A university research group flies survey and delivery experiments along the coast. It needs a twin-boom fixed-wing cargo drone to carry a test pod out and bring it home. The group will build the aircraft for its own use and alter it between projects, so spares must be makeable one at a time. This is a middle-priced product: money may go into a safe return, not into finish.

It works from short grass, in rain and salt air. No single failure of propulsion, onboard power, flight computer or control actuator may bring it down. Field sites have mains power and pump petrol with up to 10 % ethanol. A failed actuator must be replaceable there with hand tools.

The existing pod has two lugs, 15 mm long and 11 mm wide, 60 mm apart fore and aft. An M6 bolt crosses each, 16 mm above the pod's top face. A round ten-way plug sits 90 mm behind the rear lug.

The group has a general university workshop for metal, wood, plastics, composites and electronics, with several kinds of printer. Ordinary trade suppliers cover casting, moulding, forging, sheet work and stock parts.

| Need | Target or limit |
|---|---|
| Production | 4 a year |
| Payload | 5 kg |
| Span over everything | 4 m |
| Empty mass | 24 kg |
| Take-off mass | 35 kg at most |
| Cruise | 25 to 30 m/s |
| Endurance with full payload | 3 h or more |
| Load factor, flight and touchdown | 4 g |
| Pod supply | 12 V, 3 A |
| Longest piece in transport | 2.0 m |

---

**1. Turn the mass limit into power and wing area**

At 35 kg the weight is 343 N. With an assumed lift-to-drag ratio of 10, drag is 34.3 N. At 27.5 m/s and 65 % propeller efficiency, that takes 34.3 × 27.5 / 0.65 = 1.45 kW at the shafts.

The 4 m span carries a 513 mm centre chord and outer panels tapering from 460 to 250 mm, about 1.53 m² in all. The lift coefficient is then 0.59 at 25 m/s and 0.41 at 30 m/s. With an assumed maximum of 1.4, the stall is near 16 m/s. The run that this needs on short grass is still to be worked out.

**2. Burn petrol in two engines**

Three hours at 1.45 kW is 4.4 kWh. Batteries at 0.2 kWh/kg would weigh 22 kg, so they lose. Petrol at about 0.5 kg/kWh, with the generators' share, comes to some 0.8 kg/h.

One larger engine would be lighter, but its failure ends the flight. I use two 40 cc four-strokes of 2.5 kW, either of which exceeds the cruise need. Each drives its propeller directly: 2,500 W at 8,500 rpm is 2.8 N m.

The thrust lines are 600 mm apart, which leaves 143 mm between the 457 mm propeller discs. With one engine out at cruise, the yawing moment is 34 × 0.3 = 10 N m, which two fins and rudders must hold. At full power and 20 m/s it is 2,500 × 0.65 / 20 × 0.3 = 24 N m, so the lowest speed for flight on one engine has to be calculated before the first flight. The engines pull from the front, because each boom leaves the back of its nacelle on nearly the same line.

**3. Put the fuel in the centre wing**

One tank for both engines would be simplest, but one leak or blocked vent could then stop both. The nacelles are full of batteries and boards, so the fuel lies between them, near the balance point, in two halves. Each engine has its own half, with its own filler, vent, drain and pick-up: about 4.9 litres to starboard and 3.7 to port.

A dead engine strands its fuel. With full payload each half starts with 1.85 kg. On the way out each engine burns 0.4 kg/h; one alone, with the dead propeller's drag, is assumed to burn 1.0 kg/h. In still air it gets home from up to 1.85 / (0.4 + 1.0) = 1.3 h out, so a 3 h flight must not go straight out for half its time. Time spent working out there shortens this: at 1.0 kg/h the way home may never take more hours than one half still holds kilograms. After 2 h of flight that is 1.85 − 2 × 0.4 = 1.05 h.

A bladder would have to pass two spar sleeves and two baffles. The tank is therefore the wing itself, in PA12 with 2.5 mm walls. Sintered nylon is porous, so each half gets a sealer and 0.2 mm of petrol-proof epoxy inside. Two baffles hang the pylon on the spars. The starboard one also slows the fuel in a slip. The port one divides the tank: three 44 mm aluminium covers close its windows once the pick-up is in.

**4. Carry the wing on plain tubes**

A moulded carbon shell would be stiff, but needs large moulds for four aircraft a year. Bought carbon tubes need none.

The main spar is 35 by 31 mm and 1,800 mm long. Half the lift, 172 N, acts about 0.87 m out, and a nacelle group of about 7 kg relieves it at 0.30 m. At 4 g the centre-line moment is 4 × (172 × 0.87 − 69 × 0.30) = 516 N m. Over a section modulus of 1,619 mm³ that is 319 MPa, with no help counted from the skins. A proof load must confirm the tube.

Each outer wing has a 38 mm sleeve that slides 510 mm over this spar. The rear spar holds its angle, and two M4 screws keep it on. Only the main spar sets the wing fore and aft; the other joints have play there.

The outer panels are foam in 0.2 mm glass skins. Cores in halves can be hollowed and channelled from the parting face, which a solid core cannot.

**5. Divide the nacelles to suit the printer**

Vents, bosses, hatch rails and spar sockets in one body suit sintering. I assume a chamber of 200 × 250 × 330 mm, which the group must confirm, so behind its cowl each nacelle has a 275 mm front, a 325 mm middle and a 245 mm tail, lugs included. The tail's two locating pegs are drawn pointing aft, into the tail itself. They must be turned forward into the middle's sockets, which makes the tail 249 mm. The front is bolted on and the tail is bonded. An aluminium firewall, closed by a spun cup behind the generator, separates engine and electronics.

**6. Split the control surfaces, not just the servos**

Ten flaps, ailerons and elevators and two rudders have a servo each. Two more work the throttles. Estimated hinge moment is coefficient × air pressure × area × chord:

- Inner aileron, 30 m/s: 0.3 × 551 × 0.055 × 0.109 = 1.0 N m; 1.5 N m is available.
- Flap, 20 m/s: 0.6 × 245 × 0.086 × 0.134 = 1.7 N m; its longer lever arm gives 2.5 N m.
- Elevator and rudder, 30 m/s: 0.4 N m or less each; 1.5 N m is available.

The servos stall at 3.2 N m. At a blocked flap that would be 5.3 N m, which loads the printed horn almost to its limit. The autopilots therefore set the flap servos to 2 N m at most, at every start, so that a spare has the limit too: 5.3 × 2 / 3.2 = 3.3 N m, still well above the 1.7 N m needed. Wing and elevator servos sit on covers with four screws, each with a plug and a spare loop of lead.

**7. Let the rudder steer the tailwheel softly**

A rigid link would pass every knock to the servo. Two springs join the tiller to the fork instead, and a peg stops the fork at 35°. At worst a spring stretches from 131 to 211 mm: 0.38 × 80 = 30 N on a 42.5 mm arm, or 1.3 N m. That happens on the ground, where the rudder's air load is small.

**8. Make the leg the spring**

A sprung strut needs a slider and damper. A bent strip of 7075-T6, 6.35 mm thick, needs neither.

At 4 g each wheel carries 687 N, 284 mm outboard of the plinth's edge. The leg is 97 mm wide there, so bending is 195,000 / 652 = 299 MPa. The forward sweep adds about 58 MPa of shear. The 8 mm steel axle sees 687 × 17 / 50 = 234 MPa at its shoulder. Its stud has a 6.4 mm neck behind the collar, which relies on the nut's clamping force and must be proved by load. Two printed posts take the leg's load to the main spar. The propellers clear level ground by 221 mm.

**9. Duplicate the electrical side**

Each nacelle has a 150 W generator, battery, power board and autopilot. Either autopilot commands everything. The outer aileron and outer elevator take power from the opposite side, so losing one bus leaves some control on both wings. Each side is to give the pod 1.5 A at 12 V. The model has only bare boards so far: their circuits must still be designed.

**How it is made**

- Shells, ribs, horns and servo frames: sintered PA12, mostly with 2 mm walls; no tooling.
- Cores and control surfaces: milled foam, with turned spruce bushes at the hinges except on the thin rudders.
- Skins: cut glass cloth laid in epoxy.
- Firewalls, bearer plates, baffle covers, legs and forks: laser-cut sheet, bent where needed.
- Fittings, axles and kingpins: turned.
- Bought: tubes, engines, generators, servos, wheels, hinges, connectors, fuel cocks and filters.

**Order of assembly and service**

1. Line the tank halves, fit their ports and pick-ups, and bond the covers to the port baffle. Bond the halves and leak-test each at 0.05 bar with the other open.
2. Bond on the trailing edges, pass the spars through and add the nacelle middles and tails.
3. Bolt on legs and nacelle fronts, then each engine with its generator and firewall as one unit.
4. Fit the boards on soft mounts, then the pylon.
5. Fit booms and tail; the looms run inside the booms, with a plug at each end.
6. Slide on the wings, then fit cowls, hatches and propellers.

Fuel runs from each cock along the nacelle's belly in one unbroken hose to a filter ahead of the firewall. Wings, booms and tail come off for transport.

**Check against the brief**

| Target | Verdict |
|---|---|
| 4 a year | Met: no piece needs a production mould, so spares too can be made one at a time |
| Payload 5 kg | To be tested: 200 N at 4 g on two M6 bolts and four M5 screws |
| Span 4 m | Met: 4,000 mm over the lamps |
| Empty 24 kg | Missed: estimated at about 26.3 kg, to be weighed. Can the group accept 2.3 kg too much, if the 3 h are still reached within 35 kg? |
| Take-off 35 kg | Met only with part fuel: 35 − 26.3 − 5 = 3.7 kg, about 5 litres |
| Cruise 25 to 30 m/s | To be tested |
| Endurance 3 h | To be tested: 3.7 / 0.8 = 4.6 h estimated |
| 4 g | To be tested: spar and landing gear by proof load |
| Pod lugs and plug | Lugs met: 16 × 12 mm slots 60 mm apart, bolts 16 mm above the pod. The ten-way socket sits 90 mm behind; the group must name the plug's type so that it can be matched |
| Pod 12 V, 3 A | To be tested once the boards' circuits are designed; one side alone is to give 1.5 A |
| Rain, salt air, petrol with ethanol | To be tested |
| Single failure | To be tested in flight up to 1.3 h from home when flown straight out, and up to 1.05 h after 2 h of flight; missed beyond that with full payload, as a dead engine strands its fuel. A cross-feed cock between the halves, not in the model yet, would free it; or would the group keep within these distances? |
| Field actuator change | Met for the ten wing and elevator servos: screws and plugs, no cutting; hand room at the rudder and throttle servos to be tested |
| Transport 2.0 m | Met: 1,800 mm, the centre section with its spars |
| Cost | Not costed: made and bought pieces must be priced before release |

Weak spots: a dead engine strands its fuel, and the 1.3 h from which the other gets home, less after any time spent working out there, rests on an assumed 1.0 kg/h, to be proved in flight. The tank cannot be taken out of the wing. The balance point is far aft, at an estimated 39 % of mean chord empty. Boom bending at speed brings the neutral point to about 46 %, which leaves a small margin to prove in flight. Some long paired sockets will need fitting by hand.

design.py (build123d, millimetres) builds the pieces and their assembly, and ends with product, the parts list, where each made piece names the folder of its shop programs. Part 1 of 5:

FILE: design.py
"""X runs aft from the centre wing's leading edge, y to starboard, z up. Handed pieces are drawn for the starboard side."""

from collections import defaultdict
from dataclasses import dataclass, replace
from functools import cache, reduce
from math import atan, atan2, ceil, copysign, cos, degrees, hypot, pi, radians, sin, sqrt, tan

from build123d import *


@dataclass(frozen=True)
class Panel:
    """A straight-tapered flying surface along +y: a NACA four-digit section ahead of the hinge line, flat faces behind it."""

    nose: tuple  # x of the leading edge at root and tip
    chord: tuple  # at root and tip
    span: float
    thick: float  # this and the next two as shares of the chord
    hinge: float
    camber: float = 0
    incidence: float = 0
    hinge_z: float = 0

    def station(self, y):
        """Leading edge and chord at y."""
        return [root + (tip - root) * y / self.span for root, tip in (self.nose, self.chord)]

    def skin(self, y, s):
        """A point of the skin: s squared is its share of the chord, and s is negative on the lower side."""
        nose, chord = self.station(y)
        u = s * s
        half = 5 * self.thick * (0.2969 * abs(s) - 0.126 * u - 0.3516 * u**2 + 0.2843 * u**3 - 0.1015 * u**4)
        mean = 4 * self.camber * u * (1 - u) - u * tan(radians(self.incidence))
        return Vector(nose + chord * u, y, chord * (mean + copysign(half, s)))

    def way(self, y, s):
        """The skin's derivative by s."""
        return (self.skin(y, s + 1e-5) - self.skin(y, s - 1e-5)) / 2e-5

    def height(self, x, y, side):
        nose, chord = self.station(y)
        return self.skin(y, side * sqrt((x - nose) / chord)).Z

    def edge(self, y, side):
        """The upper (1) or lower (-1) corner of the trailing edge."""
        nose, chord = self.station(y)
        return Vector(nose + chord, y, chord * (side * EDGE_THICK / 2 - tan(radians(self.incidence))))

    def hinge_x(self, y):
        nose, chord = self.station(y)
        return nose + self.hinge * chord

    def hinge_place(self, y):
        """On the hinge line, with y along it."""
        sweep = degrees(atan((self.hinge_x(0) - self.hinge_x(self.span)) / self.span))
        return Pos(self.hinge_x(y), y, self.hinge_z) * Rot(0, 0, sweep)

    def cove(self, y):
        """The s at which a fixed core ends, just ahead of the hinge line."""
        return sqrt(self.hinge - HINGE_GAP / self.station(y)[1])


@dataclass(frozen=True)
class Surface:
    """A control surface: the part of a panel behind the hinge line, from y0 to y1."""

    panel: Panel
    y0: float
    y1: float
    up: float  # travel in degrees
    down: float
    link_y: float = 0  # where its pushrod lies
    ahead: float = 45  # its servo's axis, ahead of the hinge line
    hand: int = 1  # 1: the servo's case lies inboard of the pushrod
    lean: float = 0  # the servo arm, aft of straight down

    def hinges(self):
        return [self.panel.hinge_place(y) for y in (self.y0 + HINGE_FROM_END, (self.y0 + self.y1) / 2, self.y1 - HINGE_FROM_END)]

    def corners(self, y):
        """Its section: nose land, upper bevel, trailing edge, lower bevel."""
        sides = []
        for side, travel in ((1, max(self.up, LEAST_BEVEL)), (-1, self.down)):
            land = Vector(self.panel.hinge_x(y) + HINGE_GAP, y, self.panel.hinge_z + side * NOSE_LAND / 2)
            front, back = self.panel.skin(y, side * sqrt(self.panel.hinge)), self.panel.edge(y, side)
            slope, bevel = (back.Z - front.Z) / (back.X - front.X), side * tan(radians(travel + BEVEL_SPARE))
            rise = (front.Z + slope * (land.X - front.X) - land.Z) / (1 - slope * bevel)
            sides.append([land, land + Vector(rise * bevel, 0, rise), back])
        return sides[0] + sides[1][::-1]

    def underside(self):
        """The plane of its flat lower face, which is z = 0 of the piece."""
        (*_, back, front, _), (*_, far, _) = self.corners(self.y0), self.corners(self.y1)
        return Plane(front, back - front, (back - front).cross(far - front))

    def section(self, y):
        """Its corners in the piece's coordinates, y from its inner end."""
        near, far = ([self.underside().to_local_coords(p) for p in self.corners(end)] for end in (self.y0, self.y1))
        points = [a + (b - a) * ((y - a.Y) / (b.Y - a.Y)) for a, b in zip(near, far)]
        _, shoulder, upper, lower, *_ = points
        points[2] = shoulder + (upper - shoulder) * ((lower.X - shoulder.X) / (upper.X - shoulder.X))  # the trailing edge is square to the lower face
        return points

    def hard_points(self):
        """The hinges that sit in bushes; a rudder is so thin that its hinges lie against both skins."""
        return self.hinges() if self.link_y else []

    def horn_place(self):
        face, hinge = self.underside(), Plane(self.panel.hinge_place(self.link_y))
        foot = hinge.from_local_coords((HORN_AFT, self.hand * (LINK_COLLAR + HORN_T / 2), 0))
        drop = Vector(0, 0, (foot - face.origin).dot(face.z_dir) / face.z_dir.Z)
        return Plane(foot - drop, hinge.y_dir.cross(face.z_dir), face.z_dir).location

    def bay_place(self):
        """The middle of its servo cover's outer face, level with the lower skin."""
        middle = self.panel.hinge_place(self.link_y) * Pos(-self.ahead - BAY_SERVO_X, -self.hand * BAY_LINK_Y, 0)
        skin = self.panel.height(middle.position.X, middle.position.Y, -1)
        return middle * Pos(0, 0, round(skin) - self.panel.hinge_z)


# ---- The whole aircraft
SPAN = 4000
DATUM = 450  # the wing's datum plane above the bottom of the main wheels
NACELLE_Y = 300  # thrust lines and booms
ROOT_Y = 390  # where the outer wings begin
BOOM_Z = -10  # booms and tailplane, from the datum
TAIL_X = 1481  # the tailplane's leading edge
WALL = 2  # sintered shells
FIT = 0.2  # play of small sintered sockets, on the diameter
WIDE_FIT = 0.4  # of long ones, and of those that must line up from piece to piece: the thickest line that epoxy takes

MAIN_SPAR, REAR_SPAR, BOOM = (35, 31, 1800), (16, 13, 900), (30, 27, 1185)
SLEEVE, OUTER_SPAR = (38, 35.2, 644), (22, 19, 1050)
TAIL_SPAR, FIN_SPAR = (16, 14, 1280), (10, 8, 380)
SPAR_X, REAR_X, BOOM_X = 160, 255, 296
TAIL_SPAR_X, FIN_SPAR_X = 40, 85  # from the tailplane's leading edge
BOOM_BOLT_X, BOOM_BOLT_SEAT = (500, 1425), 18
BOOM_SLEEVE = (6, 4.2, 29.2)  # keeps a bolt from crushing the tube

EDGE_THICK = 0.008  # of the chord
CENTRE = Panel((0, 0), (513, 513), 2 * ROOT_Y, 0.19, 0.64, 0.02, 3)
WING = Panel((45, 100), (460, 250), 1590, 0.15, 0.68, 0.02, 3, -7.5)
TAILPLANE = Panel((0, 0), (235, 235), 660, 0.14, 0.64)
FIN = Panel((-11, 49), (255, 165), 320, 0.10, 2 / 3)
PYLON = Panel((0, 0), (370, 370), 125, 0.255, 0.7)
HINGE_GAP, NOSE_LAND, BEVEL_SPARE, LEAST_BEVEL = 1, 2, 2, 8
HINGE_D, HINGE_HOLE, HINGE_LEG, HINGE_FROM_END = 4.7, 4.8, 30, 45
HINGE_BUSH, HINGE_SEAT, BUSH_NOSE = (12.5, 28, 3), 12.7, 2.5  # a hard point's diameter, length and cone; its hole
SKIN_T, SKIN_HOLE = 0.2, 5.5  # glass cloth in epoxy; where a hinge passes it
KEY, KEY_POCKET = (11.6, 6.5, 7.6), (12, 12, 8)  # keys on ribs, tips and junctions clock the cores: along x, y and z.
WING_KEY_X, TAIL_KEY_X = 245, 125
END_GAP = 3  # inboard of the flap and outboard of the outer aileron
ROOT_RIB_T, MID_RIB_Y, MID_RIB_T, SPIGOT_L, TIP_Y = 6, 644, 12, 120, 1585  # from the wing's root
AILERON_SPLIT = 1160
FLAP_END = MID_RIB_Y + MID_RIB_T / 2
FLAP = Surface(WING, END_GAP, FLAP_END - 2, 0, 35, 368, ahead=82, lean=26)
INNER_AILERON = Surface(WING, FLAP_END + 2, AILERON_SPLIT - 2, 20, 20, 1010)
OUTER_AILERON = Surface(WING, AILERON_SPLIT + 2, TIP_Y - END_GAP, 20, 20, 1310, ahead=42)
STUB_Y, TAIL_TIP_Y, CENTRE_RIB_T = (250, 322), 648, 14  # the junction's share of the tailplane
INNER_ELEVATOR = Surface(TAILPLANE, CENTRE_RIB_T / 2 + 2, STUB_Y[0] - 2, 25, 25, 228, ahead=55)
OUTER_ELEVATOR = Surface(TAILPLANE, STUB_Y[1] + 2, TAIL_TIP_Y - 2, 25, 25, 344, ahead=55, hand=-1)
RUDDER_PLUG = 12  # the rudder's rib reaches so far into its skin
RUDDER = Surface(FIN, RUDDER_PLUG, FIN.span - 2, 25, 25)
WING_LEAD_X, TAIL_LEAD_X, CHANNEL_W = 196, 56, 11  # cable channels in the foam
WING_CHANNEL_DEEP, TAIL_CHANNEL_DEEP = 8, 3.5  # in the wing's lower half; in each half of the tailplane
REAR_SOCKET = (21, 68)  # square outside, length
LUG_X, LUG_Y, LUG = (100, 226), -11, (16, 22, 10)  # tongues that hold a wing on
WING_PLUG, WING_PLAY = (20, 12, 12), 1.6  # the lugs, the rear spar and the plug have play along x, so that only the main spar sets a wing there.
TIP_ROWS = ((0, 0, 1), (0.5, 0.1, 0.92), (0.82, 0.4, 0.65), (1, 1, 0.28))  # shares of a tip's length, of its nose's set-back and of its thickness
TIP_PEG, LAMP, LAMP_X = 7, (70, 5, 2), 185
WING_TIP_L = SPAN / 2 - ROOT_Y - TIP_Y - LAMP[2]
PITOT_X, PITOT_Y, PITOT_D, PITOT_L = 10, 1592, 5, 108

# ---- Servo bays and linkages
SERVO_L, SERVO_W, SERVO_EARS, SERVO_EAR_T = 40.4, 20, 54.5, 2.5  # standard-size servo; its ears' underside is z = 0
SERVO_UP, SERVO_DOWN, SERVO_MID = 10, 26.7, -10.1
SERVO_HOLES = [(SERVO_MID + x, y) for x in (-24.75, 24.75) for y in (-5, 5)]
ARM_R, ARM_T, ARM_TOP = 25, 3, 17
LINK_COLLAR, LINK_TOP, LINK_L, LINK_TAP = 4.5, 2.5, 20, 7  # M3 ball link, from the ball's centre
LINK_Z = ARM_TOP + LINK_COLLAR
BAY, BAY_R, BAY_WALL, BAY_FRAME_H, BAY_ROOF, COVER_T = (66, 56), 5, 1.6, 9, 24.5, 2
BAY_SERVO_X, BAY_SERVO_Z, BAY_LINK_Y, BAY_LEAD_Y = 9, 12.5, 28.5, -23.5
BAY_SCREWS = [(x, y) for x in (-28, 28) for y in (-23, 23)]
COVER_RIB, COVER_RIB_X = (2, 37, 6), (-29.8, 27.6)
HORN_AFT, HORN_BASE, HORN_T, HORN_PIN = 36, (36, 26), 4, (-26, -20)
HORN_TONGUE = (26, 10)  # it passes through the foam to the upper skin
SERVO_SOCKET, SERVO_PLUG, PLUG_IN = (18, 12.5, 4.2), (14, 10.4, 2.7), 7  # four ways of 2.54
BAY_PLUG_AT, PLUG_BARB = (2, -24.3, 17.6), (0.4, 2)  # the socket's mouth
SLACK_X, SLACK_Y, SLACK_Z = (10, 30), -64, (11.5, 22)  # a pocket beside each bay, for the loop of lead on which the servo comes out.
RODS = {"Short pushrod": 35, "Elevator pushrod": 50, "Flap pushrod": 60, "Throttle pushrod": 100}

# ---- Tank and pylon
TANK_Y, TANK_X, TANK_WALL, TANK_LAP = 191, 328, 2.5, 17  # the joints to the nacelles and to the tail
LINING_T, LINING_COATS = 0.2, 2  # petrol-proof epoxy on every wetted face of the tank, over a sealer in the nylon's pores
BEAD_Y, BEAD_W, BEAD_H = range(66, 163, 24), 3, 1
BAFFLE_Y, TAIL_WEB_Y = 28, 102  # each baffle is also the rib that hangs the pylon on the spars
BAFFLE_WINDOWS, LIMBER_HOLES = ((52, 10, 36), (212, 10, 36), (295, 4, 30)), ((142, 46), (175, -45), (322, -39))
BAFFLE_COVER = (44, 1.52)  # closes a window of the port baffle, which parts the two engines' fuel
FILLER_AT, VENT_AT, DRAIN_AT, COCK_AT = (110, 48, 52), (110, 102, 52), (312, 78, -50.5), (208, 177, -49)  # to starboard; the port half has the same
NECK_D, NECK_L, FITTING_D, FITTING_L = 24, 11, 16, 10  # the drain's boss ends level with the floor, in the corner that is lowest on the ground
CLUNK, CLUNK_AT = (9, 22), (175, 70)  # a weighted pick-up on a soft hose, which follows the fuel and passes the cock's boss.
PYLON_X, PYLON_Z, PYLON_SEAT = 30, -140, -54
PYLON_BOLTS = [(x, y) for x in (95, 215) for y in (-BAFFLE_Y, BAFFLE_Y)]
HANGER_X, HANGER_Z, HANGER_SEAT, HANGER_SLOT = (125, 185), -124, 14, (16, 12)  # two M6 bolts through the pod's lugs
PAYLOAD_PLUG_X = 275
CROSS_LEAD, PAYLOAD_LEAD = (362, -16), (340, 8, -20)  # x and z of the loom between the nacelles; the way into the pylon

# ---- Nacelle: rows of x, half width, bottom
NACELLE = [(-443, 33, -33, 33, 2), (-400, 53, -51, 51, 2), (-340, 69, -68, 68, 2), (-262, 78, -78, 78, 2), (-180, 81, -81, 79, 2.2),
           (-80, 80, -81, 79, 2.4), (20, 77, -81, 78, 2.6), (120, 76, -81, 76, 2.6), (220, 78, -76, 68, 2.6), (320, 83, -62, 50, 2.5),
           (420, 86, -50, 32, 2.3), (485, 84, -43, 21, 2.2), (525, 54, -37, 15, 2.1), (560, 19, -29, 9, 2)]
FIRE_X, FRONT_X, AFT_X = -262, -10, 315
INNER_Y, OUTER_Y, BULKHEAD = TANK_Y - NACELLE_Y, ROOT_Y - NACELLE_Y, 4
PORTHOLE = (104, 36)  # the square opening between front and middle, and its corners
FRONT_BOLT_R, FRONT_BOLT_ANGLES, FRONT_BOSS = 62, (0, 90, 180, 270), (14, 12)  # four M5 bolts hold the front on
VENT_SLOT, FRONT_VENTS, MID_VENTS, COWL_GILLS = (26, 4), (-200, -170), (36, 66), (-308, -296, -284)  # on the sides, the bays' vents low, out of the rain
FRONT_DRAINS, MID_DRAINS, DRAIN_D = ((-18, -12), (-18, 12)), ((20, 0), (204, 12)), 4
HOSE_Y, HOSE_Z = 26, -61  # the fuel hose runs along the belly, under battery, ignition and boards
HATCH_Z, HATCH_Y, HATCH_SCREW_Y, HATCH_FOOT = 52, 44, 50, 3
FRONT_HATCH, MID_HATCH, HATCH_SCREW_IN = (-225, -50), (10, 235), 28
COWL_LUGS, COWL_SCREW_X, LUG_R, COWL_SEAT_R = (22, 158, 202, 338), -273, 73, 75.5
COWL_SLOT = (-408, 66)  # where the cylinder stands out
DECK_Z, DECK_X, BATTERY, BATTERY_AT = -52, (-214, -60), (94, 56, 54), (-162, -24)  # the battery lies as far forward as it can.
IGNITION, IGNITION_AT, STRAP = (60, 34, 22), (-100, 25), (20, 1.5)
SWITCH_AT, MASTER_AT, MASTER_CUT = (-32, 15, 78), (-32, -24, 78.5), (28, 11)  # ignition and battery switches
SHELF_Z, POST_X, POST_Y, POST_H = 13, (21, 223), 34, 14
TRAY, TRAY_T, SPACER_H = (216, 80), 3, 5
POWER_BOARD, POWER_X, PILOT_BOARD, PILOT_X, BOARD_T, BOARD_EDGE = (132, 76), 94, (54, 76), 189, 1.6, 4.5
FRONT_PLUGS = {"generator": -20, "battery": 0}  # along the power board's front edge
POWER_PLUGS = {"ignition": (-59, 20), "throttle": (-20, 31), "payload": (2, 0), "port": (20, -31), "starboard": (20, 31), "cross": (45, 0)}
PILOT_PLUGS = {"radio": (-6, 26), "sensor": (12, -26), "gnss": (21, 14)}  # these and the last take their plugs from above; from each board's middle
RIBBON_IN, PLUG_Z = 7, 3  # the headers between the boards, from their edges; where a lead begins above its board
RADIO, RADIO_AT = (56, 36, 14), (68, 0, -72)
AERIAL_Z, GNSS_X, WHIP_X, WHIP_BOSS, WHIP_STUD = 66, 262, 299, 19, 24
SENSOR_AT, SENSOR_PLATE, SENSOR_PLATE_T, SENSOR_SCREW_X = (264, -26, -71), (86, 46), 2, 36
LENS_D, LENS_PITCH = 24, 30
BOOM_PLUG, PLUG_NOSE, PLUG_LUG = (18, 12), (12, 7), (4, 3)  # a socket's body
SOCKET_FLANGE, SOCKET_FLAT, BOOM_END_PLAY = (22, 2), 8, 1  # only its cross bolts set a boom along x

PROP_D, PROP_PITCH, PROP_HUB, PROP_ANGLE, PROP_NUT_H = 457, 254, (40, 18), 29, 6.8
PROP_WASHER, PROP_SHAFT_L, DRIVE_PIN, DRIVE_PIN_R = (36, 5), 42, (4, 16), 13
DRIVE_X, BACKPLATE_T, SPINNER_D, SPINNER_L, SPINNER_SCREW_R = -446, 5, 64, 94, 25
CYLINDER_X, CASE_X, CASE_D, ENGINE_LUG_T = -370, (-398, -340), 46, 6
ENGINE_BOLTS, BEAM_Y, BEAM = (-384, -356), 30.5, (12.7, 19.05)
CARB_AT, THROTTLE_SERVO_X, THROTTLE_Z, THROTTLE_TRAVEL = (-312, 0, 34), -190, 55.5, 40
SILENCER = (-358, -228, 90, 62, 36)  # from x, to x, y, z, diameter
FIREWALL_D, FIREWALL_T, FIREWALL_BORE = 146, 3.04, 62
FIREWALL_BOLT_R, FIREWALL_ANGLES = 67, (55, 125, 235, 305)
ISOLATOR, ISOLATOR_AT = (20, 15, 18), 38
BEARER, BEARER_T, BEAM_SCREW_Z = 96, 4.76, (-4.8, -14.3)
BEARER_X = FIRE_X - FIREWALL_T - ISOLATOR[1] - BEARER_T  # its front face
BEAM_L = 107
GENERATOR_D, GENERATOR_L, GENERATOR_BOLT_R, SHAFT_D = 50, 55, 15, 8
GENERATOR_CUP, CUP_SCREW_R = (64, 46, 86, 0.91), 38  # closes the firewall behind the generator: bore, depth, flange, sheet
COUPLING_X, COUPLING_D, HUB_L, HUB_FACE, JAW_L, SPIDER_T = -315, 30, 11, 6.5, 11.5, 10  # jaw coupling, size 14; its hubs' faces from its middle
FIREWALL_LEADS = {"fuel": (0, -58), "spark": (20, 56), "sensor": (-53, -9), "generator": (-53, 9)}  # y and z
GROMMET, ROD_HOLE = (5.2, 14, 17, 1.2), (-23.5, 14)  # bore, groove (the leads' plugs pass it), flange and its thickness; y and diameter for the throttle's rod
GAITER = (5, 5.5, 2.7, 2)  # its folds and their pitch; its neck's bore and length
FILTER_AT, FILTER, FILTER_WAIST, FILTER_BARB = (COUPLING_X, 50, -7), (12, 26), 12, 9
GUARD_R, GUARD_T, GUARD_FOOT = 19, 1.5, 16

# ---- Main gear, from the thrust line
LEG_T, LEG_R, LEG_ROOT, LEG_FOOT = 6.35, 40, (100, 197), (10, 66)
LEG_Z, LEG_PAD, LEG_ANGLE, LEG_OUT = -84, (-72, 38), 45, 296
LEG_BOLTS, LEG_BOLT_D, LEG_CORNER = [(x, y) for x in (118, 179) for y in (-52, 12)], 6.6, 8
PLINTH_T, LOAD_PLATE, LOAD_WINDOW = 6, (85, 84, 6.35), (44, 10)
LEG_WEB_T, LEG_POST = 4, (32, 18)  # between plinth and main spar
LOAD_PLATE_AT = tuple(sum(v) / 4 for v in zip(*LEG_BOLTS))
WHEEL_D, WHEEL_W, RIM_D, HUB_W = 150, 38, 84, 34
AXLE_X, AXLE_Z, AXLE_D, AXLE_COLLAR, AXLE_STUD = sum(LEG_FOOT) / 2, WHEEL_D / 2 - DATUM, 8, 9, 18
BEARING = (8, 22, 7)  # 608

# ---- Tail junction, from the tailplane's leading edge
KEEL_Y, KEEL_Z, KEEL_WALL = 280, -52, 1.6
KEEL = [(-143, 7, -26, -12, 2), (-120, 17, -38, -2, 2.3), (-80, 22, -49, 8, 2.8), (-30, 23, -57, 17, 3.5), (40, 23, -58, 22, 4),
        (110, 22, -58, 21, 4), (160, 16, -57, 16, 3.5), (184, 7, -46, 4, 2.5)]
BOOM_SOCKET_X, FIN_Z, RUDDER_RIB_H, FIN_CAP_H = -96, 56, 14, 10
KINGPIN_X, RUDDER_SERVO_X, RUDDER_X = -18, 100, FIN.hinge_x(0)
BUSH_D, BUSH_L, BUSH_FLANGE, PIVOT_D = 10, 22, (14, 10), 6
TILLER_Z, TILLER_T, STEER_PIN = KEEL_Z - ARM_TOP, 6.35, (-19, 38)  # the underside of tiller and fork, and their spring anchors.
FORK_T, FORK_R, FORK_W, FORK_L, FORK_ARM_W, TRAIL, FORK_DROP = 2.66, 2.7, 24, 24, 8, 22, 38
TAILWHEEL_D, TAILWHEEL_W = 65, 22
STEER_SPRING = {"wire": 0.9, "outer": 6, "active_coils": 133, "free_length": 131}  # two a side, 0.38 N/mm
ANCHOR, ANCHOR_NECK, STEER_TRAVEL = (3, 12), 10, 35  # a grooved pin with a neck for the spring's hook; the wheel's swing each way
STOP_D = 10  # a peg under the keel, which the fork's cross arm meets
STOP_X = (STEER_PIN[0] - FORK_ARM_W / 2 - STOP_D / 2) / cos(radians(STEER_TRAVEL))
POST_Z, POST_FLAT = (TILLER_Z - 1, FIN_Z - 2), 0.6

# The pylon and the tail junctions are longer than the sintering chamber, and are built on its diagonal
PYLON_NEST, JUNCTION_NEST = Rot(0, 0, 29), Rot(0, 0, -25) * Rot(0, -21, 0) * Rot(55, 0, 0)

MIN = (Align.CENTER, Align.CENTER, Align.MIN)
CUT, KEEP = Mode.SUBTRACT, Mode.INTERSECT
X, Y, Z = Vector(1, 0, 0), Vector(0, 1, 0), Vector(0, 0, 1)


# ================================================================ Features and places


def facing(at, z_dir, x_dir=None):
    """A place whose z points along z_dir."""
    return Plane(at, x_dir or (Y if abs(Vector(z_dir).normalized().X) > 0.9 else X), z_dir).location


def port(place):
    """The mirror image of a place, for a piece that is mirrored too, or symmetric about its own XZ plane."""
    plane = Plane(place)
    return Plane(*((v.X, -v.Y, v.Z) for v in (plane.origin, plane.x_dir, plane.z_dir))).location


def block(x, y, z, mode=Mode.ADD):
    """A box feature between three pairs of coordinates."""
    with Locations(tuple(sum(ends) / 2 for ends in (x, y, z))):
        Box(*(abs(b - a) for a, b in (x, y, z)), mode=mode)


def peg(at, way, d, length, mode=Mode.ADD):
    """A round boss, or with CUT a hole, from a point along a direction."""
    with Locations(facing(at, way)):
        Cylinder(d / 2, length, align=MIN, mode=mode)


def socket(at, way, d, length, lead=0.8):
    """A hole with a lead-in chamfer."""
    peg(at, way, d, length, CUT)
    with Locations(facing(at, way)):
        Cone(d / 2 + lead, d / 2, lead, align=MIN, mode=CUT)


def about(middle, size):
    return middle - size / 2, middle + size / 2


def mirrored(shape):
    with BuildPart() as piece:
        add(shape)
        mirror(about=Plane.XZ, mode=Mode.REPLACE)
    return piece.part


def nested(shape, turn):
    with BuildPart() as piece:
        add(turn * shape)
    return piece.part


def turned(profile):
    """A round piece about z from its half section, as (radius, z)."""
    with BuildPart() as piece:
        with BuildSketch(Plane.XZ):
            Polygon(*profile, align=None)
        revolve(axis=Axis.Z)
    return piece.part


def foil(panel, y, inset=0.0, aft=True):
    """A panel's whole section at y, drawn in by inset; without aft it ends at the hinge line."""
    steps = [sqrt(panel.hinge) * k / 12 for k in range(-12, 13)]
    points = [panel.skin(y, s) + panel.way(y, s).normalized().cross(Y) * -inset for s in steps]
    corners = [points[-1], points[0]]
    if aft:
        backs = [panel.edge(y, side) - Z * side * inset for side in (1, -1)]
        wide, narrow = corners[0].Z - corners[1].Z, backs[0].Z - backs[1].Z
        share = 1 if inset <= 0 else (wide - WALL) / (wide - narrow)  # a room ends where it is one wall high
        corners[1:1] = [a + (b - a) * share for a, b in zip(corners, backs)]
    return Face(Wire([Edge.make_spline(points, parameters=steps), *(Edge.make_line(a, b) for a, b in zip(corners, corners[1:]))]))


def half_foil(panel, y, side):
    """The upper or lower half of a foam core's section."""
    steps = [panel.cove(y) * k / 14 for k in range(15)]
    points = [panel.skin(y, side * s) for s in steps]
    ways = [panel.way(y, side * s) * side * steps[1] for s in (steps[0], steps[-1])]
    foot = Vector(points[-1].X, y, 0)
    skin = Edge.make_spline(points, ways, parameters=list(range(15)), scale=False)
    return Face(Wire([skin, Edge.make_line(points[-1], foot), Edge.make_line(foot, points[0])]))


def between(rows, x):
    """The row at x, on curves that pass through the given rows and never overshoot them."""
    steps = [b[0] - a[0] for a, b in zip(rows, rows[1:])]
    rates = [[(v - u) / h for u, v in zip(a, b)] for a, b, h in zip(rows, rows[1:], steps)]
    slopes = [rates[0], *([2 * p * q / (p + q) if p * q > 0 else 0 for p, q in zip(a, b)] for a, b in zip(rates, rates[1:])), rates[-1]]
    k = max([0] + [i for i in range(len(steps)) if rows[i][0] <= x])
    t, h = (x - rows[k][0]) / steps[k], steps[k]
    return [(1 + 2 * t) * (1 - t) ** 2 * a + t * (1 - t) ** 2 * h * p + t * t * (3 - 2 * t) * b + t * t * (t - 1) * h * q
            for a, b, p, q in zip(rows[k], rows[k + 1], slopes[k], slopes[k + 1])]


def streamlined(rows, x0, x1, wall=0.0, step=22):
    """A smooth body through rows from x0 to x1; with wall, the room inside it."""
    count, sections = max(round((x1 - x0) / step), 4), []
    for k in range(count + 1):
        x, *sizes, n = between(rows, x0 + (x1 - x0) * k / count)
        slopes = [b - a for a, b in zip(between(rows, x - 0.5)[1:], between(rows, x + 0.5)[1:])]
        half, low, high = (v + way * wall * hypot(1, slope) for v, way, slope in zip(sizes, (-1, 1, -1), slopes))
        turns = [2 * pi * i / 20 for i in range(20)]
        reach = [(abs(sin(t)) ** n + abs(cos(t)) ** n) ** (-1 / n) for t in turns]
        points = [Vector(x, half * r * sin(t), (high + low) / 2 + (high - low) / 2 * r * cos(t)) for t, r in zip(turns, reach)]
        sections.append(Wire([Edge.make_spline(points, periodic=True, parameters=list(range(21)))]))
    return Solid.make_loft(sections)


def servo_window(place, deep):
    """Cuts the window for a servo's case, a notch for its lead, and pilot holes for its four screws."""
    with Locations(place):
        block(about(SERVO_MID, SERVO_L + 0.6), about(0, SERVO_W + 0.6), (-deep, 1), CUT)
        peg((SERVO_MID + SERVO_L / 2, 0, 1), -Z, 8, deep + 1, CUT)
        for x, y in SERVO_HOLES:
            peg((x, y, 0), -Z, 2.3, 9, CUT)


def key(x, y, way):
    """A key that stands out of a face at y, into the end of a core."""
    block(about(x, KEY[0]), (y, y + way * KEY[1]), about(0, KEY[2]))


def socket_seat(place):
    """The room for a round socket: a recess for its flange, and a bore with a flat that clocks it."""
    with BuildPart() as seat:
        add(round_socket_body(FIT))
        peg((0, 0, 0), Z, BOOM_PLUG[0] - 4, BOOM_PLUG[1] + 1)
    return place * seat.part


def round_socket_body(play=0.0):
    with BuildPart() as body:
        peg((0, 0, 0), Z, BOOM_PLUG[0] + play, BOOM_PLUG[1])
        block((SOCKET_FLAT + play / 2, BOOM_PLUG[0]), about(0, BOOM_PLUG[0]), (0, BOOM_PLUG[1]), CUT)
        peg((0, 0, 0), Z, SOCKET_FLANGE[0] + 2 * play, SOCKET_FLANGE[1])
    return body.part


# ================================================================ Centre wing: the tank, in halves that fit the sintering chamber


def tank_half(side):
    """The lap lies evenly about the centre line."""
    seam = side * TANK_LAP / 2
    with BuildPart() as room:
        extrude(foil(CENTRE, -TANK_LAP, TANK_WALL, aft=False), amount=TANK_Y - TANK_WALL + TANK_LAP, dir=Y)
        block((TANK_X - TANK_WALL, TANK_X + 5), (-TANK_LAP, TANK_Y), (-60, 60), CUT)
        with BuildSketch(Plane.XZ.offset(-BAFFLE_Y)):  # below its windows, fuel passes only by the small holes
            with Locations((TANK_X / 2, 0)):
                Rectangle(TANK_X, 120)
            for x, z, d in (*BAFFLE_WINDOWS, *((x, z, 8) for x, z in LIMBER_HOLES if side > 0)):  # the port baffle is closed
                with Locations((x, z)):
                    Circle(d / 2, mode=CUT)
        extrude(amount=TANK_WALL / 2, both=True, mode=CUT)
        for x, (d, *_) in ((SPAR_X, MAIN_SPAR), (REAR_X, REAR_SPAR)):
            peg((x, -TANK_LAP, 0), Y, d + 6, TANK_Y + TANK_LAP, CUT)
        for x, y in PYLON_BOLTS[1::2]:
            peg((x, y, PYLON_SEAT), Z, 14, 18, CUT)
        for (x, y, z), d, length in TANK_BOSSES:
            peg((x, abs(y), z), -Z * copysign(1, z), d + 8, length, CUT)
    with BuildPart() as tank:
        extrude(foil(CENTRE, seam, aft=False), amount=TANK_Y - seam, dir=Y)
        for y in BEAD_Y:
            extrude(foil(CENTRE, y - BEAD_W / 2, -BEAD_H, aft=False), amount=BEAD_W, dir=Y)
        block((TANK_X, TANK_X + 5), (seam, TANK_Y), (-60, 60), CUT)
        for x, y in PYLON_BOLTS[1::2]:
            peg((x, y, PYLON_SEAT), Z, 12, 12)
        for (x, y, z), d, length in TANK_BOSSES:
            peg((x, abs(y), z), -Z * copysign(1, z), d + 7, length)
        add(room.part, mode=CUT)
        if side > 0:
            add(Pos(0, seam, 0) * tank_lap())
            for x, (d, *_) in ((SPAR_X, MAIN_SPAR), (REAR_X, REAR_SPAR)):  # collars lap the port half's spar sleeves
                peg((x, -seam, 0), Y, d + 6 + 2 * TANK_WALL, TANK_LAP + 6)
                socket((x, -seam, 0), Y, d + 6 + WIDE_FIT, TANK_LAP)
        for x, (d, *_) in ((SPAR_X, MAIN_SPAR), (REAR_X, REAR_SPAR)):
            socket((x, TANK_Y, 0), -Y, d + WIDE_FIT, TANK_Y + TANK_LAP)
        for x, y in PYLON_BOLTS[1::2]:
            peg((x, y, PYLON_SEAT), Z, 6, 14, CUT)
        for (x, y, z), d, length in TANK_BOSSES:
            peg((x, abs(y), z), -Z * copysign(1, z), d + FIT, length + 2, CUT)
    return tank.part


TANK_BOSSES = [(FILLER_AT, NECK_D, NECK_L), *((at, FITTING_D, FITTING_L) for at in (VENT_AT, DRAIN_AT, COCK_AT))]


def tank_lap():
    """The lip by which the starboard half enters the port half."""
    with BuildPart() as bore:
        extrude(foil(CENTRE, -TANK_LAP, TANK_WALL + WALL, aft=False), amount=TANK_LAP + 6, dir=Y)
        block((TANK_X - TANK_WALL - WALL, TANK_X + 5), (-TANK_LAP, 20), (-60, 60), CUT)
    with BuildPart() as lap:
        extrude(foil(CENTRE, -TANK_LAP, TANK_WALL + WIDE_FIT / 2, aft=False), amount=TANK_LAP, dir=Y)
        block((TANK_X - TANK_WALL - WIDE_FIT / 2, TANK_X + 5), (-TANK_LAP, 0), (-60, 60), CUT)
        extrude(foil(CENTRE, 0, TANK_WALL / 2, aft=False), amount=6, dir=Y)
        block((TANK_X - 1, TANK_X + 5), (0, 20), (-60, 60), CUT)
        add(bore.part, mode=CUT)
    return lap.part


def make_right_tank():
    return tank_half(1)


def make_left_tank():
    return mirrored(tank_half(-1))


def make_baffle_cover():
    """Bonded over a window of the port baffle once the pick-up is in."""
    with BuildPart() as cover:
        peg((0, 0, 0), Z, *BAFFLE_COVER)
    return cover.part


@cache
def make_right_tank_tail():
    """The dry trailing edge of the centre wing, which carries the loom between the nacelles."""
    with BuildPart() as room:
        extrude(foil(CENTRE, WALL, WALL), amount=TANK_Y - 2 * WALL, dir=Y)
        block((-1, TANK_X + WALL), (0, TANK_Y), (-60, 60), CUT)
        block((TANK_X, 520), about(TAIL_WEB_Y, WALL), (-60, 60), CUT)
    with BuildPart() as tail:
        extrude(foil(CENTRE, 0), amount=TANK_Y, dir=Y)
        for y in BEAD_Y:
            extrude(foil(CENTRE, y - BEAD_W / 2, -BEAD_H), amount=BEAD_W, dir=Y)
        block((-5, TANK_X), (0, TANK_Y), (-60, 60), CUT)
        add(room.part, mode=CUT)
        peg((CROSS_LEAD[0], 0, CROSS_LEAD[1]), Y, 24, TANK_Y, CUT)
        peg(PAYLOAD_LEAD, -Z, 8, 30, CUT)
    return tail.part


def make_left_tank_tail():
    return mirrored(make_right_tank_tail())


def make_pylon():
    upright = Plane((PYLON_X, 0, PYLON_Z), X, -Y)
    with BuildPart() as room:
        extrude(upright * foil(PYLON, 8, WALL), amount=PYLON.span, dir=Z)
        for x, y in PYLON_BOLTS:
            peg((x, y, PYLON_Z), Z, 15, PYLON_SEAT - PYLON_Z, CUT)
            block(about(x, WALL), (y, 2.2 * y), (PYLON_Z, PYLON_SEAT - 4), CUT)
        for x in HANGER_X:
            block(about(x, 22), (-50, 50), (PYLON_Z, HANGER_Z + 12), CUT)
        peg((PAYLOAD_PLUG_X, 0, PYLON_Z), Z, BOOM_PLUG[0] + 6, BOOM_PLUG[1], CUT)
    with BuildPart() as pylon:
        extrude(upright * foil(PYLON, 0), amount=PYLON.span, dir=Z)
        add(room.part, mode=CUT)
        extrude(foil(CENTRE, -60, -0.3), amount=120, dir=Y, mode=CUT)
        for x, y in PYLON_BOLTS:
            peg((x, y, PYLON_Z), Z, 5.5, 100, CUT)
            peg((x, y, PYLON_Z), Z, 11, PYLON_SEAT - PYLON_Z - 6, CUT)
        for x in HANGER_X:  # a slot for the pod's lug, crossed by a bolt whose head and nut are sunk
            block(about(x, HANGER_SLOT[0]), about(0, HANGER_SLOT[1]), (PYLON_Z, HANGER_Z + 9), CUT)
            peg((x, -HANGER_SEAT, HANGER_Z), Y, 6 + FIT, 2 * HANGER_SEAT, CUT)
            for way in (1, -1):
                peg((x, way * HANGER_SEAT, HANGER_Z), Y * way, 16, 45, CUT)
        add(socket_seat(Pos(PAYLOAD_PLUG_X, 0, PYLON_Z)), mode=CUT)
        with BuildSketch(Plane.XY.offset(PYLON_Z)):  # lightening pockets
            with Locations(*[(x, y) for x in (125, 155, 185) for y in (-26, 26)], *[(x, 0) for x in (50, 95, 155, 215, 305, 330)],
                           *[(x, y) for x in (68, 245) for y in (-16, 16)]):
                RegularPolygon(10, 6)
        extrude(amount=5.5, mode=CUT)
    return nested(pylon.part, PYLON_NEST)


# ================================================================ Nacelles


def hatch_screws(hatch):
    return [(x, y) for x in (hatch[0] + HATCH_SCREW_IN, hatch[1] - HATCH_SCREW_IN) for y in (-HATCH_SCREW_Y, HATCH_SCREW_Y)]


def hatch_rails(hatch, thick):
    """Leaves the two rails on which a hatch lies standing in a room."""
    for way in (1, -1):
        block((hatch[0] - 2 * thick, hatch[1] + 4), (way * HATCH_Y, way * 70), (HATCH_Z - thick, HATCH_Z + 30), CUT)
    for x, y in hatch_screws(hatch):
        peg((x, y, HATCH_Z), -Z, 11, 10, CUT)


def hatch_opening(hatch):
    block(hatch, (-85, 85), (HATCH_Z, 100), CUT)
    for x, y in hatch_screws(hatch):
        peg((x, y, HATCH_Z), -Z, 4, 8, CUT)


def hatch_cover(hatch):
    """It has no opening, so that no rain falls on what lies under it."""
    x0, x1 = hatch[0] + 0.3, hatch[1] - 0.3
    with BuildPart() as room:
        add(streamlined(NACELLE, x0 - 2, x1 + 2, WALL))
        for way in (1, -1):
            block((x0 - 5, x1 + 5), (way * HATCH_Y, way * 90), (0, HATCH_Z + 2), CUT)
        for x, y in hatch_screws(hatch):
            peg((x, y, HATCH_Z), Z, 11, 30, CUT)
    with BuildPart() as cover:
        add(streamlined(NACELLE, x0, x1))
        block((x0 - 1, x1 + 1), (-90, 90), (-90, HATCH_Z), CUT)
        add(room.part, mode=CUT)
        for x, y in hatch_screws(hatch):
            peg((x, y, HATCH_Z), Z, 3.4, 30, CUT)
            peg((x, y, HATCH_Z + HATCH_FOOT), Z, 7, 30, CUT)
    return cover.part


def make_front_hatch():
    return hatch_cover(FRONT_HATCH)


def make_avionics_hatch():
    return hatch_cover(MID_HATCH)


def radial(angle, r, x):
    """On a circle about the thrust line, with z outward."""
    return facing((x, r * cos(radians(angle)), r * sin(radians(angle))), (0, cos(radians(angle)), sin(radians(angle))))


def vents(xs, angles, turn=0):
    """Cuts slots through a nacelle's wall."""
    with BuildSketch(*[radial(angle, 60, x) for x in xs for angle in angles]) as slots:
        SlotOverall(*VENT_SLOT, rotation=turn)
    extrude(slots.sketch, amount=30, mode=CUT)


def front_bosses(way):
    """Leaves the bosses for the bolts between front and middle standing in a room; they reach out to the skin."""
    for angle in FRONT_BOLT_ANGLES:
        with Locations(radial(angle, FRONT_BOLT_R - FRONT_BOSS[0] / 2, FRONT_X)):
            block((0, way * FRONT_BOSS[1]), about(0, FRONT_BOSS[0]), (0, 30), CUT)


def front_holes(way):
    for angle in FRONT_BOLT_ANGLES:
        peg(radial(angle, FRONT_BOLT_R, FRONT_X).position, X * way, 5.5, FRONT_BOSS[1], CUT)
    for y in (-HOSE_Y, HOSE_Y):
        peg((FRONT_X, y, HOSE_Z), X * way, HOSE_D + 2, BULKHEAD + 1, CUT)


FIREWALL_BOLTS = [(FIREWALL_BOLT_R * cos(radians(a)), FIREWALL_BOLT_R * sin(radians(a))) for a in FIREWALL_ANGLES]
THROTTLE_SERVO = Pos(THROTTLE_SERVO_X, 0, THROTTLE_Z - LINK_Z) * Rot(0, 0, 180)


def make_cowl():
    with BuildPart() as room:
        add(streamlined(NACELLE, NACELLE[0][0] + 3, FIRE_X + 1, WALL))
        for angle in COWL_LUGS:
            with Locations(radial(angle, LUG_R + FIT, COWL_SCREW_X)):
                Box(12, 12, 8, align=MIN, mode=CUT)
    with BuildPart() as cowl:
        add(streamlined(NACELLE, NACELLE[0][0], FIRE_X))
        add(room.part, mode=CUT)
        peg((NACELLE[0][0], 0, 0), X, 46, 4, CUT)
        with BuildSketch(Plane.XY.offset(20)):  # the cylinder stands through this slot, which is also the cooling inlet
            with Locations((COWL_SLOT[0] + 100, 0)):
                RectangleRounded(200, COWL_SLOT[1], 16)
        extrude(amount=70, mode=CUT)
        vents(COWL_GILLS, (0, 180), turn=90)  # the air leaves by these
        peg((FIRE_X - 8, 0, -60), -Z, DRAIN_D, 30, CUT)
        for angle in COWL_LUGS:
            with Locations(radial(angle, COWL_SEAT_R, COWL_SCREW_X)):
                peg((0, 0, 0), -Z, 3.4, 6, CUT)
                peg((0, 0, 0), Z, 7, 6, CUT)
    return cowl.part


def make_nacelle_front():
    shelf = THROTTLE_SERVO.position
    with BuildPart() as room:
        add(streamlined(NACELLE, FIRE_X - 1, FRONT_X - BULKHEAD, WALL))
        hatch_rails(FRONT_HATCH, 6)
        for angle in FIREWALL_ANGLES:
            with Locations(radial(angle, FIREWALL_BOLT_R - 6, FIRE_X)):
                block((-2, FRONT_HATCH[0] - FIRE_X), about(0, 12), (0, 26), CUT)
        with BuildSketch(Plane.YZ.offset(FIRE_X - 1)):  # a ring frame behind the firewall
            Circle(FIREWALL_D / 2 + 10)
            Circle(FIREWALL_D / 2 - 4, mode=CUT)
        extrude(amount=7, mode=CUT)
        for angle in COWL_LUGS:
            with Locations(radial(angle, LUG_R - 9, FIRE_X + 5)):
                Box(14, 14, 18, align=MIN, mode=CUT)
        block((shelf.X - 22, shelf.X + 42), (-90, 90), (shelf.Z - 3, shelf.Z), CUT)
        block((shelf.X - 20, shelf.X + 40), (-12, 12), (shelf.Z - 9, shelf.Z), CUT)
        block(DECK_X, (-90, 90), (DECK_Z - 3, DECK_Z), CUT)
        block(about(SWITCH_AT[0], 20), about(SWITCH_AT[1], 20), (SWITCH_AT[2] - 3, 90), CUT)
        front_bosses(-1)
    with BuildPart() as front:
        add(streamlined(NACELLE, FIRE_X, FRONT_X))
        peg(SWITCH_AT, -Z, 16, 6)
        add(room.part, mode=CUT)
        with BuildSketch(Plane.YZ.offset(FRONT_X - 2)):  # spigot
            RectangleRounded(PORTHOLE[0] - WIDE_FIT, PORTHOLE[0] - WIDE_FIT, PORTHOLE[1] - WIDE_FIT / 2)
        extrude(amount=8)
        chamfer(front.faces().sort_by(Axis.X)[-1].edges(), 1)
        with BuildSketch(Plane.YZ.offset(FRONT_X - BULKHEAD - 1)):
            RectangleRounded(PORTHOLE[0] - 6, PORTHOLE[0] - 6, PORTHOLE[1] - 3)
        extrude(amount=14, mode=CUT)
        front_holes(-1)
        vents(FRONT_VENTS, (-25, 205))
        for x, y in FRONT_DRAINS:
            peg((x, y, -70), -Z, DRAIN_D, 20, CUT)
        for angle in COWL_LUGS:
            with Locations(radial(angle, LUG_R, COWL_SCREW_X)):
                block((-6, 14), about(0, 12), (-8, 0))
                peg((0, 0, 0), -Z, 4, 8, CUT)
        for y, z in FIREWALL_BOLTS:
            peg((FIRE_X, y, z), X, 6, 14, CUT)
        peg((FIRE_X, ROD_HOLE[0], THROTTLE_Z), X, GROMMET[2] + 1, FRONT_HATCH[0] - FIRE_X + 1, CUT)  # room for the gaiter
        hatch_opening(FRONT_HATCH)
        servo_window(THROTTLE_SERVO, 10)
        for (x, y), (long, wide, _) in ((BATTERY_AT, BATTERY), (IGNITION_AT, IGNITION)):
            for way in (1, -1):  # end stops, and slots for the strap
                block(about(x + way * (long / 2 + 1.5), 2.4), about(y, wide - 10), (DECK_Z, DECK_Z + 4))
                block(about(x, STRAP[0] + 1), about(y + way * (wide + STRAP[1]) / 2, STRAP[1] + 0.6), (DECK_Z - 3, DECK_Z), CUT)
        peg(SWITCH_AT, -Z, 6.3, 5, CUT)
        peg(SWITCH_AT, Z, 16, 5, CUT)
        with Locations(MASTER_AT):
            block(about(0, MASTER_CUT[0] + 6), about(0, MASTER_CUT[1] + 7), (-7, 0))
            block(about(0, MASTER_CUT[0] + 3), about(0, MASTER_CUT[1] + 3), (-8, -WALL), CUT)
            Box(*MASTER_CUT, 10, mode=CUT)
    return front.part


def wing_stubs(x0, x1, wall=0.0):
    """The short lengths of centre wing and outer wing that grow out of a nacelle, between x0 and x1."""
    rib = BULKHEAD - 1 if wall else 0
    with BuildPart() as stubs:
        extrude(foil(CENTRE, INNER_Y + rib, wall), amount=-INNER_Y - rib - 20, dir=Y)
        extrude(Pos(0, 20, 0) * foil(WING, 0, wall), amount=OUTER_Y - rib - 20, dir=Y)
        block((x0, x1), (-150, 150), (-90, 90), KEEP)
    return stubs.part


def rear_bulkhead_holes(x):
    for y, z, d in ((-48, -12, 34), (48, -10, 30)):
        peg((x, y, z), X, d, BULKHEAD + 1, CUT)


BULKHEAD_PEGS, BULKHEAD_PEG_D = [(-84, -10), (0, 28)], 20
NACELLE_SOCKET_X = BOOM_X - BOOM_END_PLAY
POSTS = [(x, y) for x in POST_X for y in (-POST_Y, POST_Y)]

@cache
def make_right_nacelle():
    plate_x, plate_y = LOAD_PLATE_AT
    with BuildPart() as room:
        add(streamlined(NACELLE, FRONT_X + BULKHEAD, AFT_X - BULKHEAD, WALL))
        add(wing_stubs(FRONT_X + BULKHEAD, AFT_X - BULKHEAD, WALL))
        block(about(plate_x, LOAD_PLATE[0] + 6), about(plate_y, LOAD_PLATE[1] + 6), (LEG_Z, -35))
        block((LEG_ROOT[0] - 2, LEG_ROOT[1] + 2), (-80, 60), (-90, LEG_Z + PLINTH_T), CUT)
        hatch_rails(MID_HATCH, 3)
        front_bosses(1)
        for x, (d, *_) in ((SPAR_X, MAIN_SPAR), (REAR_X, REAR_SPAR)):
            peg((x, INNER_Y, 0), Y, d + 6, OUTER_Y - INNER_Y, CUT)
        for way in (1, -1):  # two posts, each braced by a web, lead the leg's load to the main spar
            beside = plate_y + way * (LOAD_PLATE[1] / 2 + 3)
            block(about(SPAR_X, LEG_POST[0]), (beside, beside + way * LEG_POST[1]), (-90, 0), CUT)
            block(about(SPAR_X, LEG_WEB_T), (beside, plate_y + way * 120), (-90, 0), CUT)
        for x in POST_X:
            block(about(x, 12), (INNER_Y, OUTER_Y), (SHELF_Z - 4, SHELF_Z), CUT)
        for x, y in POSTS:
            peg((x, y, SHELF_Z), -Z, 11, 12, CUT)
        for x in LUG_X:
            block(about(x, LUG[0] + 7), (OUTER_Y - LUG[1] - 4, OUTER_Y), (-40, LUG[2] / 2 + 3), CUT)
        block(about(WING_LEAD_X, WING_PLUG[0] + 5), (OUTER_Y - WING_PLUG[1], OUTER_Y), about(0, WING_PLUG[2] + 5), CUT)
        peg((NACELLE_SOCKET_X - BOOM_PLUG[1], 0, BOOM_Z), X, BOOM[0] + 7, AFT_X - NACELLE_SOCKET_X + BOOM_PLUG[1], CUT)
        block(about(RADIO_AT[0], RADIO[0] + 4), about(0, RADIO[1] + 2), (-90, RADIO_AT[2]), CUT)
        block(about(SENSOR_AT[0], SENSOR_PLATE[0]), about(SENSOR_AT[1], SENSOR_PLATE[1] - 6), (-90, SENSOR_AT[2] + 14), CUT)
        peg((GNSS_X, 0, AERIAL_Z), -Z, 48, 13, CUT)
        peg((WHIP_X, 0, AERIAL_Z), -Z, 18, WHIP_BOSS, CUT)
    with BuildPart() as nacelle:
        add(streamlined(NACELLE, FRONT_X, AFT_X))
        add(wing_stubs(FRONT_X, AFT_X))
        block((LEG_ROOT[0] - 1, LEG_ROOT[1] + 1), LEG_PAD, (LEG_Z, -38))  # plinth
        with BuildSketch(Plane.XY.offset(SENSOR_AT[2])):
            with Locations(SENSOR_AT[:2]):
                SlotOverall(SENSOR_PLATE[0] + 1, SENSOR_PLATE[1] + 1)
        extrude(amount=18)
        with BuildSketch(Plane.XY.offset(SENSOR_AT[2])):
            with Locations(SENSOR_AT[:2]):
                SlotOverall(SENSOR_PLATE[0] + 0.5, SENSOR_PLATE[1] + 0.5)
        extrude(amount=-10, mode=CUT)
        peg((GNSS_X, 0, AERIAL_Z), -Z, 46, 12)
        peg((WHIP_X, 0, AERIAL_Z), -Z, 16, 16)
        add(room.part, mode=CUT)
        hatch_opening(MID_HATCH)
        with BuildSketch(Plane.YZ.offset(FRONT_X)):
            RectangleRounded(PORTHOLE[0], PORTHOLE[0], PORTHOLE[1])
        extrude(amount=BULKHEAD + 1, mode=CUT)
        front_holes(1)
        vents(MID_VENTS, (-48, 228))
        for x, y in MID_DRAINS:
            peg((x, y, -70), -Z, DRAIN_D, 20, CUT)
        for x, (d, *_) in ((SPAR_X, MAIN_SPAR), (REAR_X, REAR_SPAR)):
            socket((x, INNER_Y, 0), Y, d + WIDE_FIT, OUTER_Y - INNER_Y)
        peg((COCK_AT[0], -HOSE_Y, HOSE_Z), -Y, HOSE_D + 2, 50, CUT)
        with BuildSketch(Plane.XY.offset(LEG_Z + PLINTH_T)):  # a pilot in the load plate's window brings its threads over the holes
            with Locations(LOAD_PLATE_AT):
                RectangleRounded(LOAD_WINDOW[0] - WIDE_FIT, LOAD_WINDOW[0] - WIDE_FIT, LOAD_WINDOW[1])
                RectangleRounded(LOAD_WINDOW[0] - 6, LOAD_WINDOW[0] - 6, LOAD_WINDOW[1] - 3, mode=CUT)
        extrude(amount=4, taper=8)
        for x, y in LEG_BOLTS:
            peg((x, y, LEG_Z), Z, LEG_BOLT_D, PLINTH_T, CUT)
        for x, y in POSTS:
            peg((x, y, SHELF_Z), -Z, 5, 12, CUT)
        for x in LUG_X:
            block(about(x, LUG[0] + WING_PLAY), (OUTER_Y - LUG[1] - 0.5, OUTER_Y), about(0, LUG[2] + 2 * WIDE_FIT), CUT)
            peg((x, OUTER_Y + LUG_Y, 0), -Z, 4 + WING_PLAY, 20, CUT)
            peg((x, OUTER_Y + LUG_Y, -12), -Z, 11, 50, CUT)
        block(about(WING_LEAD_X, WING_PLUG[0] + FIT), (OUTER_Y - WING_PLUG[1], OUTER_Y), about(0, WING_PLUG[2] + FIT), CUT)
        socket((AFT_X, 0, BOOM_Z), -X, BOOM[0] + WIDE_FIT, AFT_X - NACELLE_SOCKET_X)
        add(socket_seat(facing((NACELLE_SOCKET_X, 0, BOOM_Z), -X, Z)), mode=CUT)
        rear_bulkhead_holes(AFT_X - BULKHEAD - 1)
        for y, z in BULKHEAD_PEGS:
            socket((AFT_X, y, z), -X, BULKHEAD_PEG_D + WIDE_FIT, BULKHEAD + 1)
        block(about(SENSOR_AT[0], 60), about(SENSOR_AT[1], 30), (SENSOR_AT[2], SENSOR_AT[2] + 15), CUT)
        for way in (1, -1):
            peg(Vector(SENSOR_AT) + X * way * SENSOR_SCREW_X, Z, 2.3, 10, CUT)
        peg((GNSS_X, 0, AERIAL_Z), -Z, 8, 14, CUT)
        peg((WHIP_X, 0, AERIAL_Z), -Z, 6.3, WHIP_STUD, CUT)
    return nacelle.part


def make_left_nacelle():
    return mirrored(make_right_nacelle())


@cache
def make_right_nacelle_tail():
    end = NACELLE[-1][0]
    with BuildPart() as room:
        add(streamlined(NACELLE, AFT_X + BULKHEAD - 1, end - 22, WALL, 12))
        add(wing_stubs(AFT_X + BULKHEAD - 1, end, WALL))
        peg((AFT_X, 0, BOOM_Z), X, BOOM[0] + 6, end - AFT_X, CUT)
        block((AFT_X, end), about(0, WALL), (-70, 60), CUT)
        peg((BOOM_BOLT_X[0], 0, -60), Z, 15, 100, CUT)
    with BuildPart() as tail:
        add(streamlined(NACELLE, AFT_X, end, 0, 12))
        add(wing_stubs(AFT_X, end))
        add(room.part, mode=CUT)
        socket((end, 0, BOOM_Z), -X, BOOM[0] + WIDE_FIT, end - AFT_X)
        rear_bulkhead_holes(AFT_X)
        for y, z in BULKHEAD_PEGS:
            peg((AFT_X, y, z), -X, BULKHEAD_PEG_D, BULKHEAD)
        peg((CROSS_LEAD[0], INNER_Y, CROSS_LEAD[1]), Y, 24, BULKHEAD, CUT)
        boom_bolt_seats(BOOM_BOLT_X[0], 0, BOOM_Z)
    return tail.part


def boom_bolt_seats(x, y, z):
    peg((x, y, z - 30), Z, 4.5, 60, CUT)
    for way in (1, -1):
        peg((x, y, z + way * BOOM_BOLT_SEAT), Z * way, 12, 45, CUT)


def make_left_nacelle_tail():
    return mirrored(make_right_nacelle_tail())


# ================================================================ Foam cores and control surfaces

FOAM_LEFT, FOAM_RIB, CELL, LEAST_CELL = 4, 6, (58, 100), (13, 3)  # under the skin; between hollows


def clear_of(cell, taken):
    """The largest part of a rectangle that keeps one rib away from another; each is two x and two y."""
    (x0, x1), (y0, y1) = cell
    (a0, a1), (b0, b1) = ((low - FOAM_RIB, high + FOAM_RIB) for low, high in taken)
    if a0 >= x1 or a1 <= x0 or b0 >= y1 or b1 <= y0:
        return cell
    parts = (((x0, a0), (y0, y1)), ((a1, x1), (y0, y1)), ((x0, x1), (y0, b0)), ((x0, x1), (b1, y1)))
    return max(parts, key=lambda part: (part[0][1] - part[0][0]) * (part[1][1] - part[1][0]))


def strips(start, end, most):
    """Equal strips from start to end, with a rib between each two."""
    count = max(ceil((end - start) / most), 1)
    pitch = (end - start + FOAM_RIB) / count
    return [(start + k * pitch, start + (k + 1) * pitch - FOAM_RIB) for k in range(count)]


@dataclass(frozen=True)
class Core:
    """A foam core from y0 to y1, parted on z = 0."""

    panel: Panel
    y0: float
    y1: float
    spar: tuple  # x, diameter
    key_x: float
    surfaces: tuple  # those that hinge on it
    lead: tuple = ()  # cable channel: x, from y, to y, depth
    rear_socket: bool = False  # in place of the key at y0

    def seats(self, side):
        """What is milled into the parting face for keys, leads and servos: place, length in x and y, corner radius, depth."""
        found = [(Pos(self.key_x, y, 0), KEY_POCKET[0], 2 * KEY_POCKET[1], 5, KEY_POCKET[2] / 2) for y in (self.y0, self.y1)]
        if self.rear_socket:
            found[0] = (Pos(REAR_X, self.y0, 0), REAR_SOCKET[0] + FIT, 2 * REAR_SOCKET[1], 5, (REAR_SOCKET[0] + FIT) / 2)
        if self.lead and (side < 0 or self.panel is TAILPLANE):
            x, start, end, deep = self.lead
            found.append((Pos(x, (start + end) / 2, 0), CHANNEL_W, end - start, 5, deep))
        for surface in self.surfaces if self.lead else ():
            bay = surface.bay_place()
            level, through = Pos(0, 0, -bay.position.Z) * bay, 3.5 - self.panel.height(self.spar[0], self.y0, -1)
            slack = level * Pos(sum(SLACK_X) / 2, surface.hand * (SLACK_Y + BAY_LEAD_Y) / 2, 0), SLACK_X[1] - SLACK_X[0], BAY_LEAD_Y - SLACK_Y, 5
            reach = bay.position.X - self.lead[0]
            if side < 0 and reach > BAY[0] / 2:  # a branch of the channel
                found.append((level * Pos(-reach / 2 - 8, surface.hand * BAY_LEAD_Y, 0), reach - 8, CHANNEL_W, 5, self.lead[3]))
            found.append((*slack, side * (bay.position.Z + SLACK_Z[side > 0])))
            found.append((level, BAY[0] + FIT, BAY[1] + FIT, BAY_R, bay.position.Z + BAY_ROOF if side > 0 else through))
        return [seat for seat in found if seat[-1] > 0]

    def hollows(self, side):
        """Lightening pockets, between ribs of foam and clear of spar, seats and hinges; in the form of the seats."""
        taken = [(about(place.position.X, length), about(place.position.Y, width)) for place, length, width, *_ in self.seats(-1)]
        taken += [((place.position.X - HINGE_LEG, place.position.X), about(place.position.Y, HINGE_SEAT)) for place in self.hinges()]
        spar, found = about(self.spar[0], self.spar[1] + 2 * FOAM_LEFT), []
        for ys in strips(self.y0 + FOAM_RIB, self.y1 - FOAM_RIB, CELL[1]):
            nose, chord = self.panel.station(ys[1])
            behind = spar[1] if self.panel is not WING else self.lead[0] + CHANNEL_W / 2 + FOAM_RIB
            for xs in (*strips(nose + 0.05 * chord, spar[0], CELL[0]), *strips(behind, self.panel.hinge_x(ys[1]) - 2 * FOAM_RIB, CELL[0])):
                cell = reduce(clear_of, taken, (xs, ys))
                if min(high - low for low, high in cell) >= LEAST_CELL[0]:
                    deep = int(min(side * self.panel.height(x, y, side) for x in cell[0] for y in cell[1]) - FOAM_LEFT)
                    found.append((Pos(*(sum(ends) / 2 for ends in cell), 0), *(high - low for low, high in cell), 5, deep))
        return [hollow for hollow in found if hollow[-1] >= LEAST_CELL[1]]

    def pockets(self, side):
        return self.seats(side) + self.hollows(side)

    def hinges(self):
        return [place for surface in self.surfaces for place in surface.hinges()]

    def hinge_hole(self):
        """Its diameter, and its depth from the hinge line."""
        if self.panel is FIN:
            return SPLIT_HINGE_HOLE, HINGE_LEG + 1
        return HINGE_SEAT, HINGE_LEG + 1 if self.panel.hinge_z else HINGE_BUSH[1] - 1


INNER_CORE = Core(WING, ROOT_RIB_T, MID_RIB_Y, (SPAR_X, SLEEVE[0]), WING_KEY_X, (FLAP,), (WING_LEAD_X, -5, MID_RIB_Y + 10, WING_CHANNEL_DEEP),
                  rear_socket=True)
OUTER_CORE = Core(WING, MID_RIB_Y + MID_RIB_T, TIP_Y, (SPAR_X, OUTER_SPAR[0]), WING_KEY_X, (INNER_AILERON, OUTER_AILERON),
                  (WING_LEAD_X, MID_RIB_Y, TIP_Y + 10, WING_CHANNEL_DEEP))
INNER_TAIL_CORE = Core(TAILPLANE, CENTRE_RIB_T / 2, STUB_Y[0], (TAIL_SPAR_X, TAIL_SPAR[0]), TAIL_KEY_X, (INNER_ELEVATOR,),
                       (TAIL_LEAD_X, 168, STUB_Y[0] + 10, TAIL_CHANNEL_DEEP))
OUTER_TAIL_CORE = Core(TAILPLANE, STUB_Y[1], TAIL_TIP_Y, (TAIL_SPAR_X, TAIL_SPAR[0]), TAIL_KEY_X, (OUTER_ELEVATOR,),
                       (TAIL_LEAD_X, STUB_Y[1] - 10, 404, TAIL_CHANNEL_DEEP))
FIN_CORE = Core(FIN, 0, FIN.span, (FIN_SPAR_X, FIN_SPAR[0]), TAIL_KEY_X, (RUDDER,))
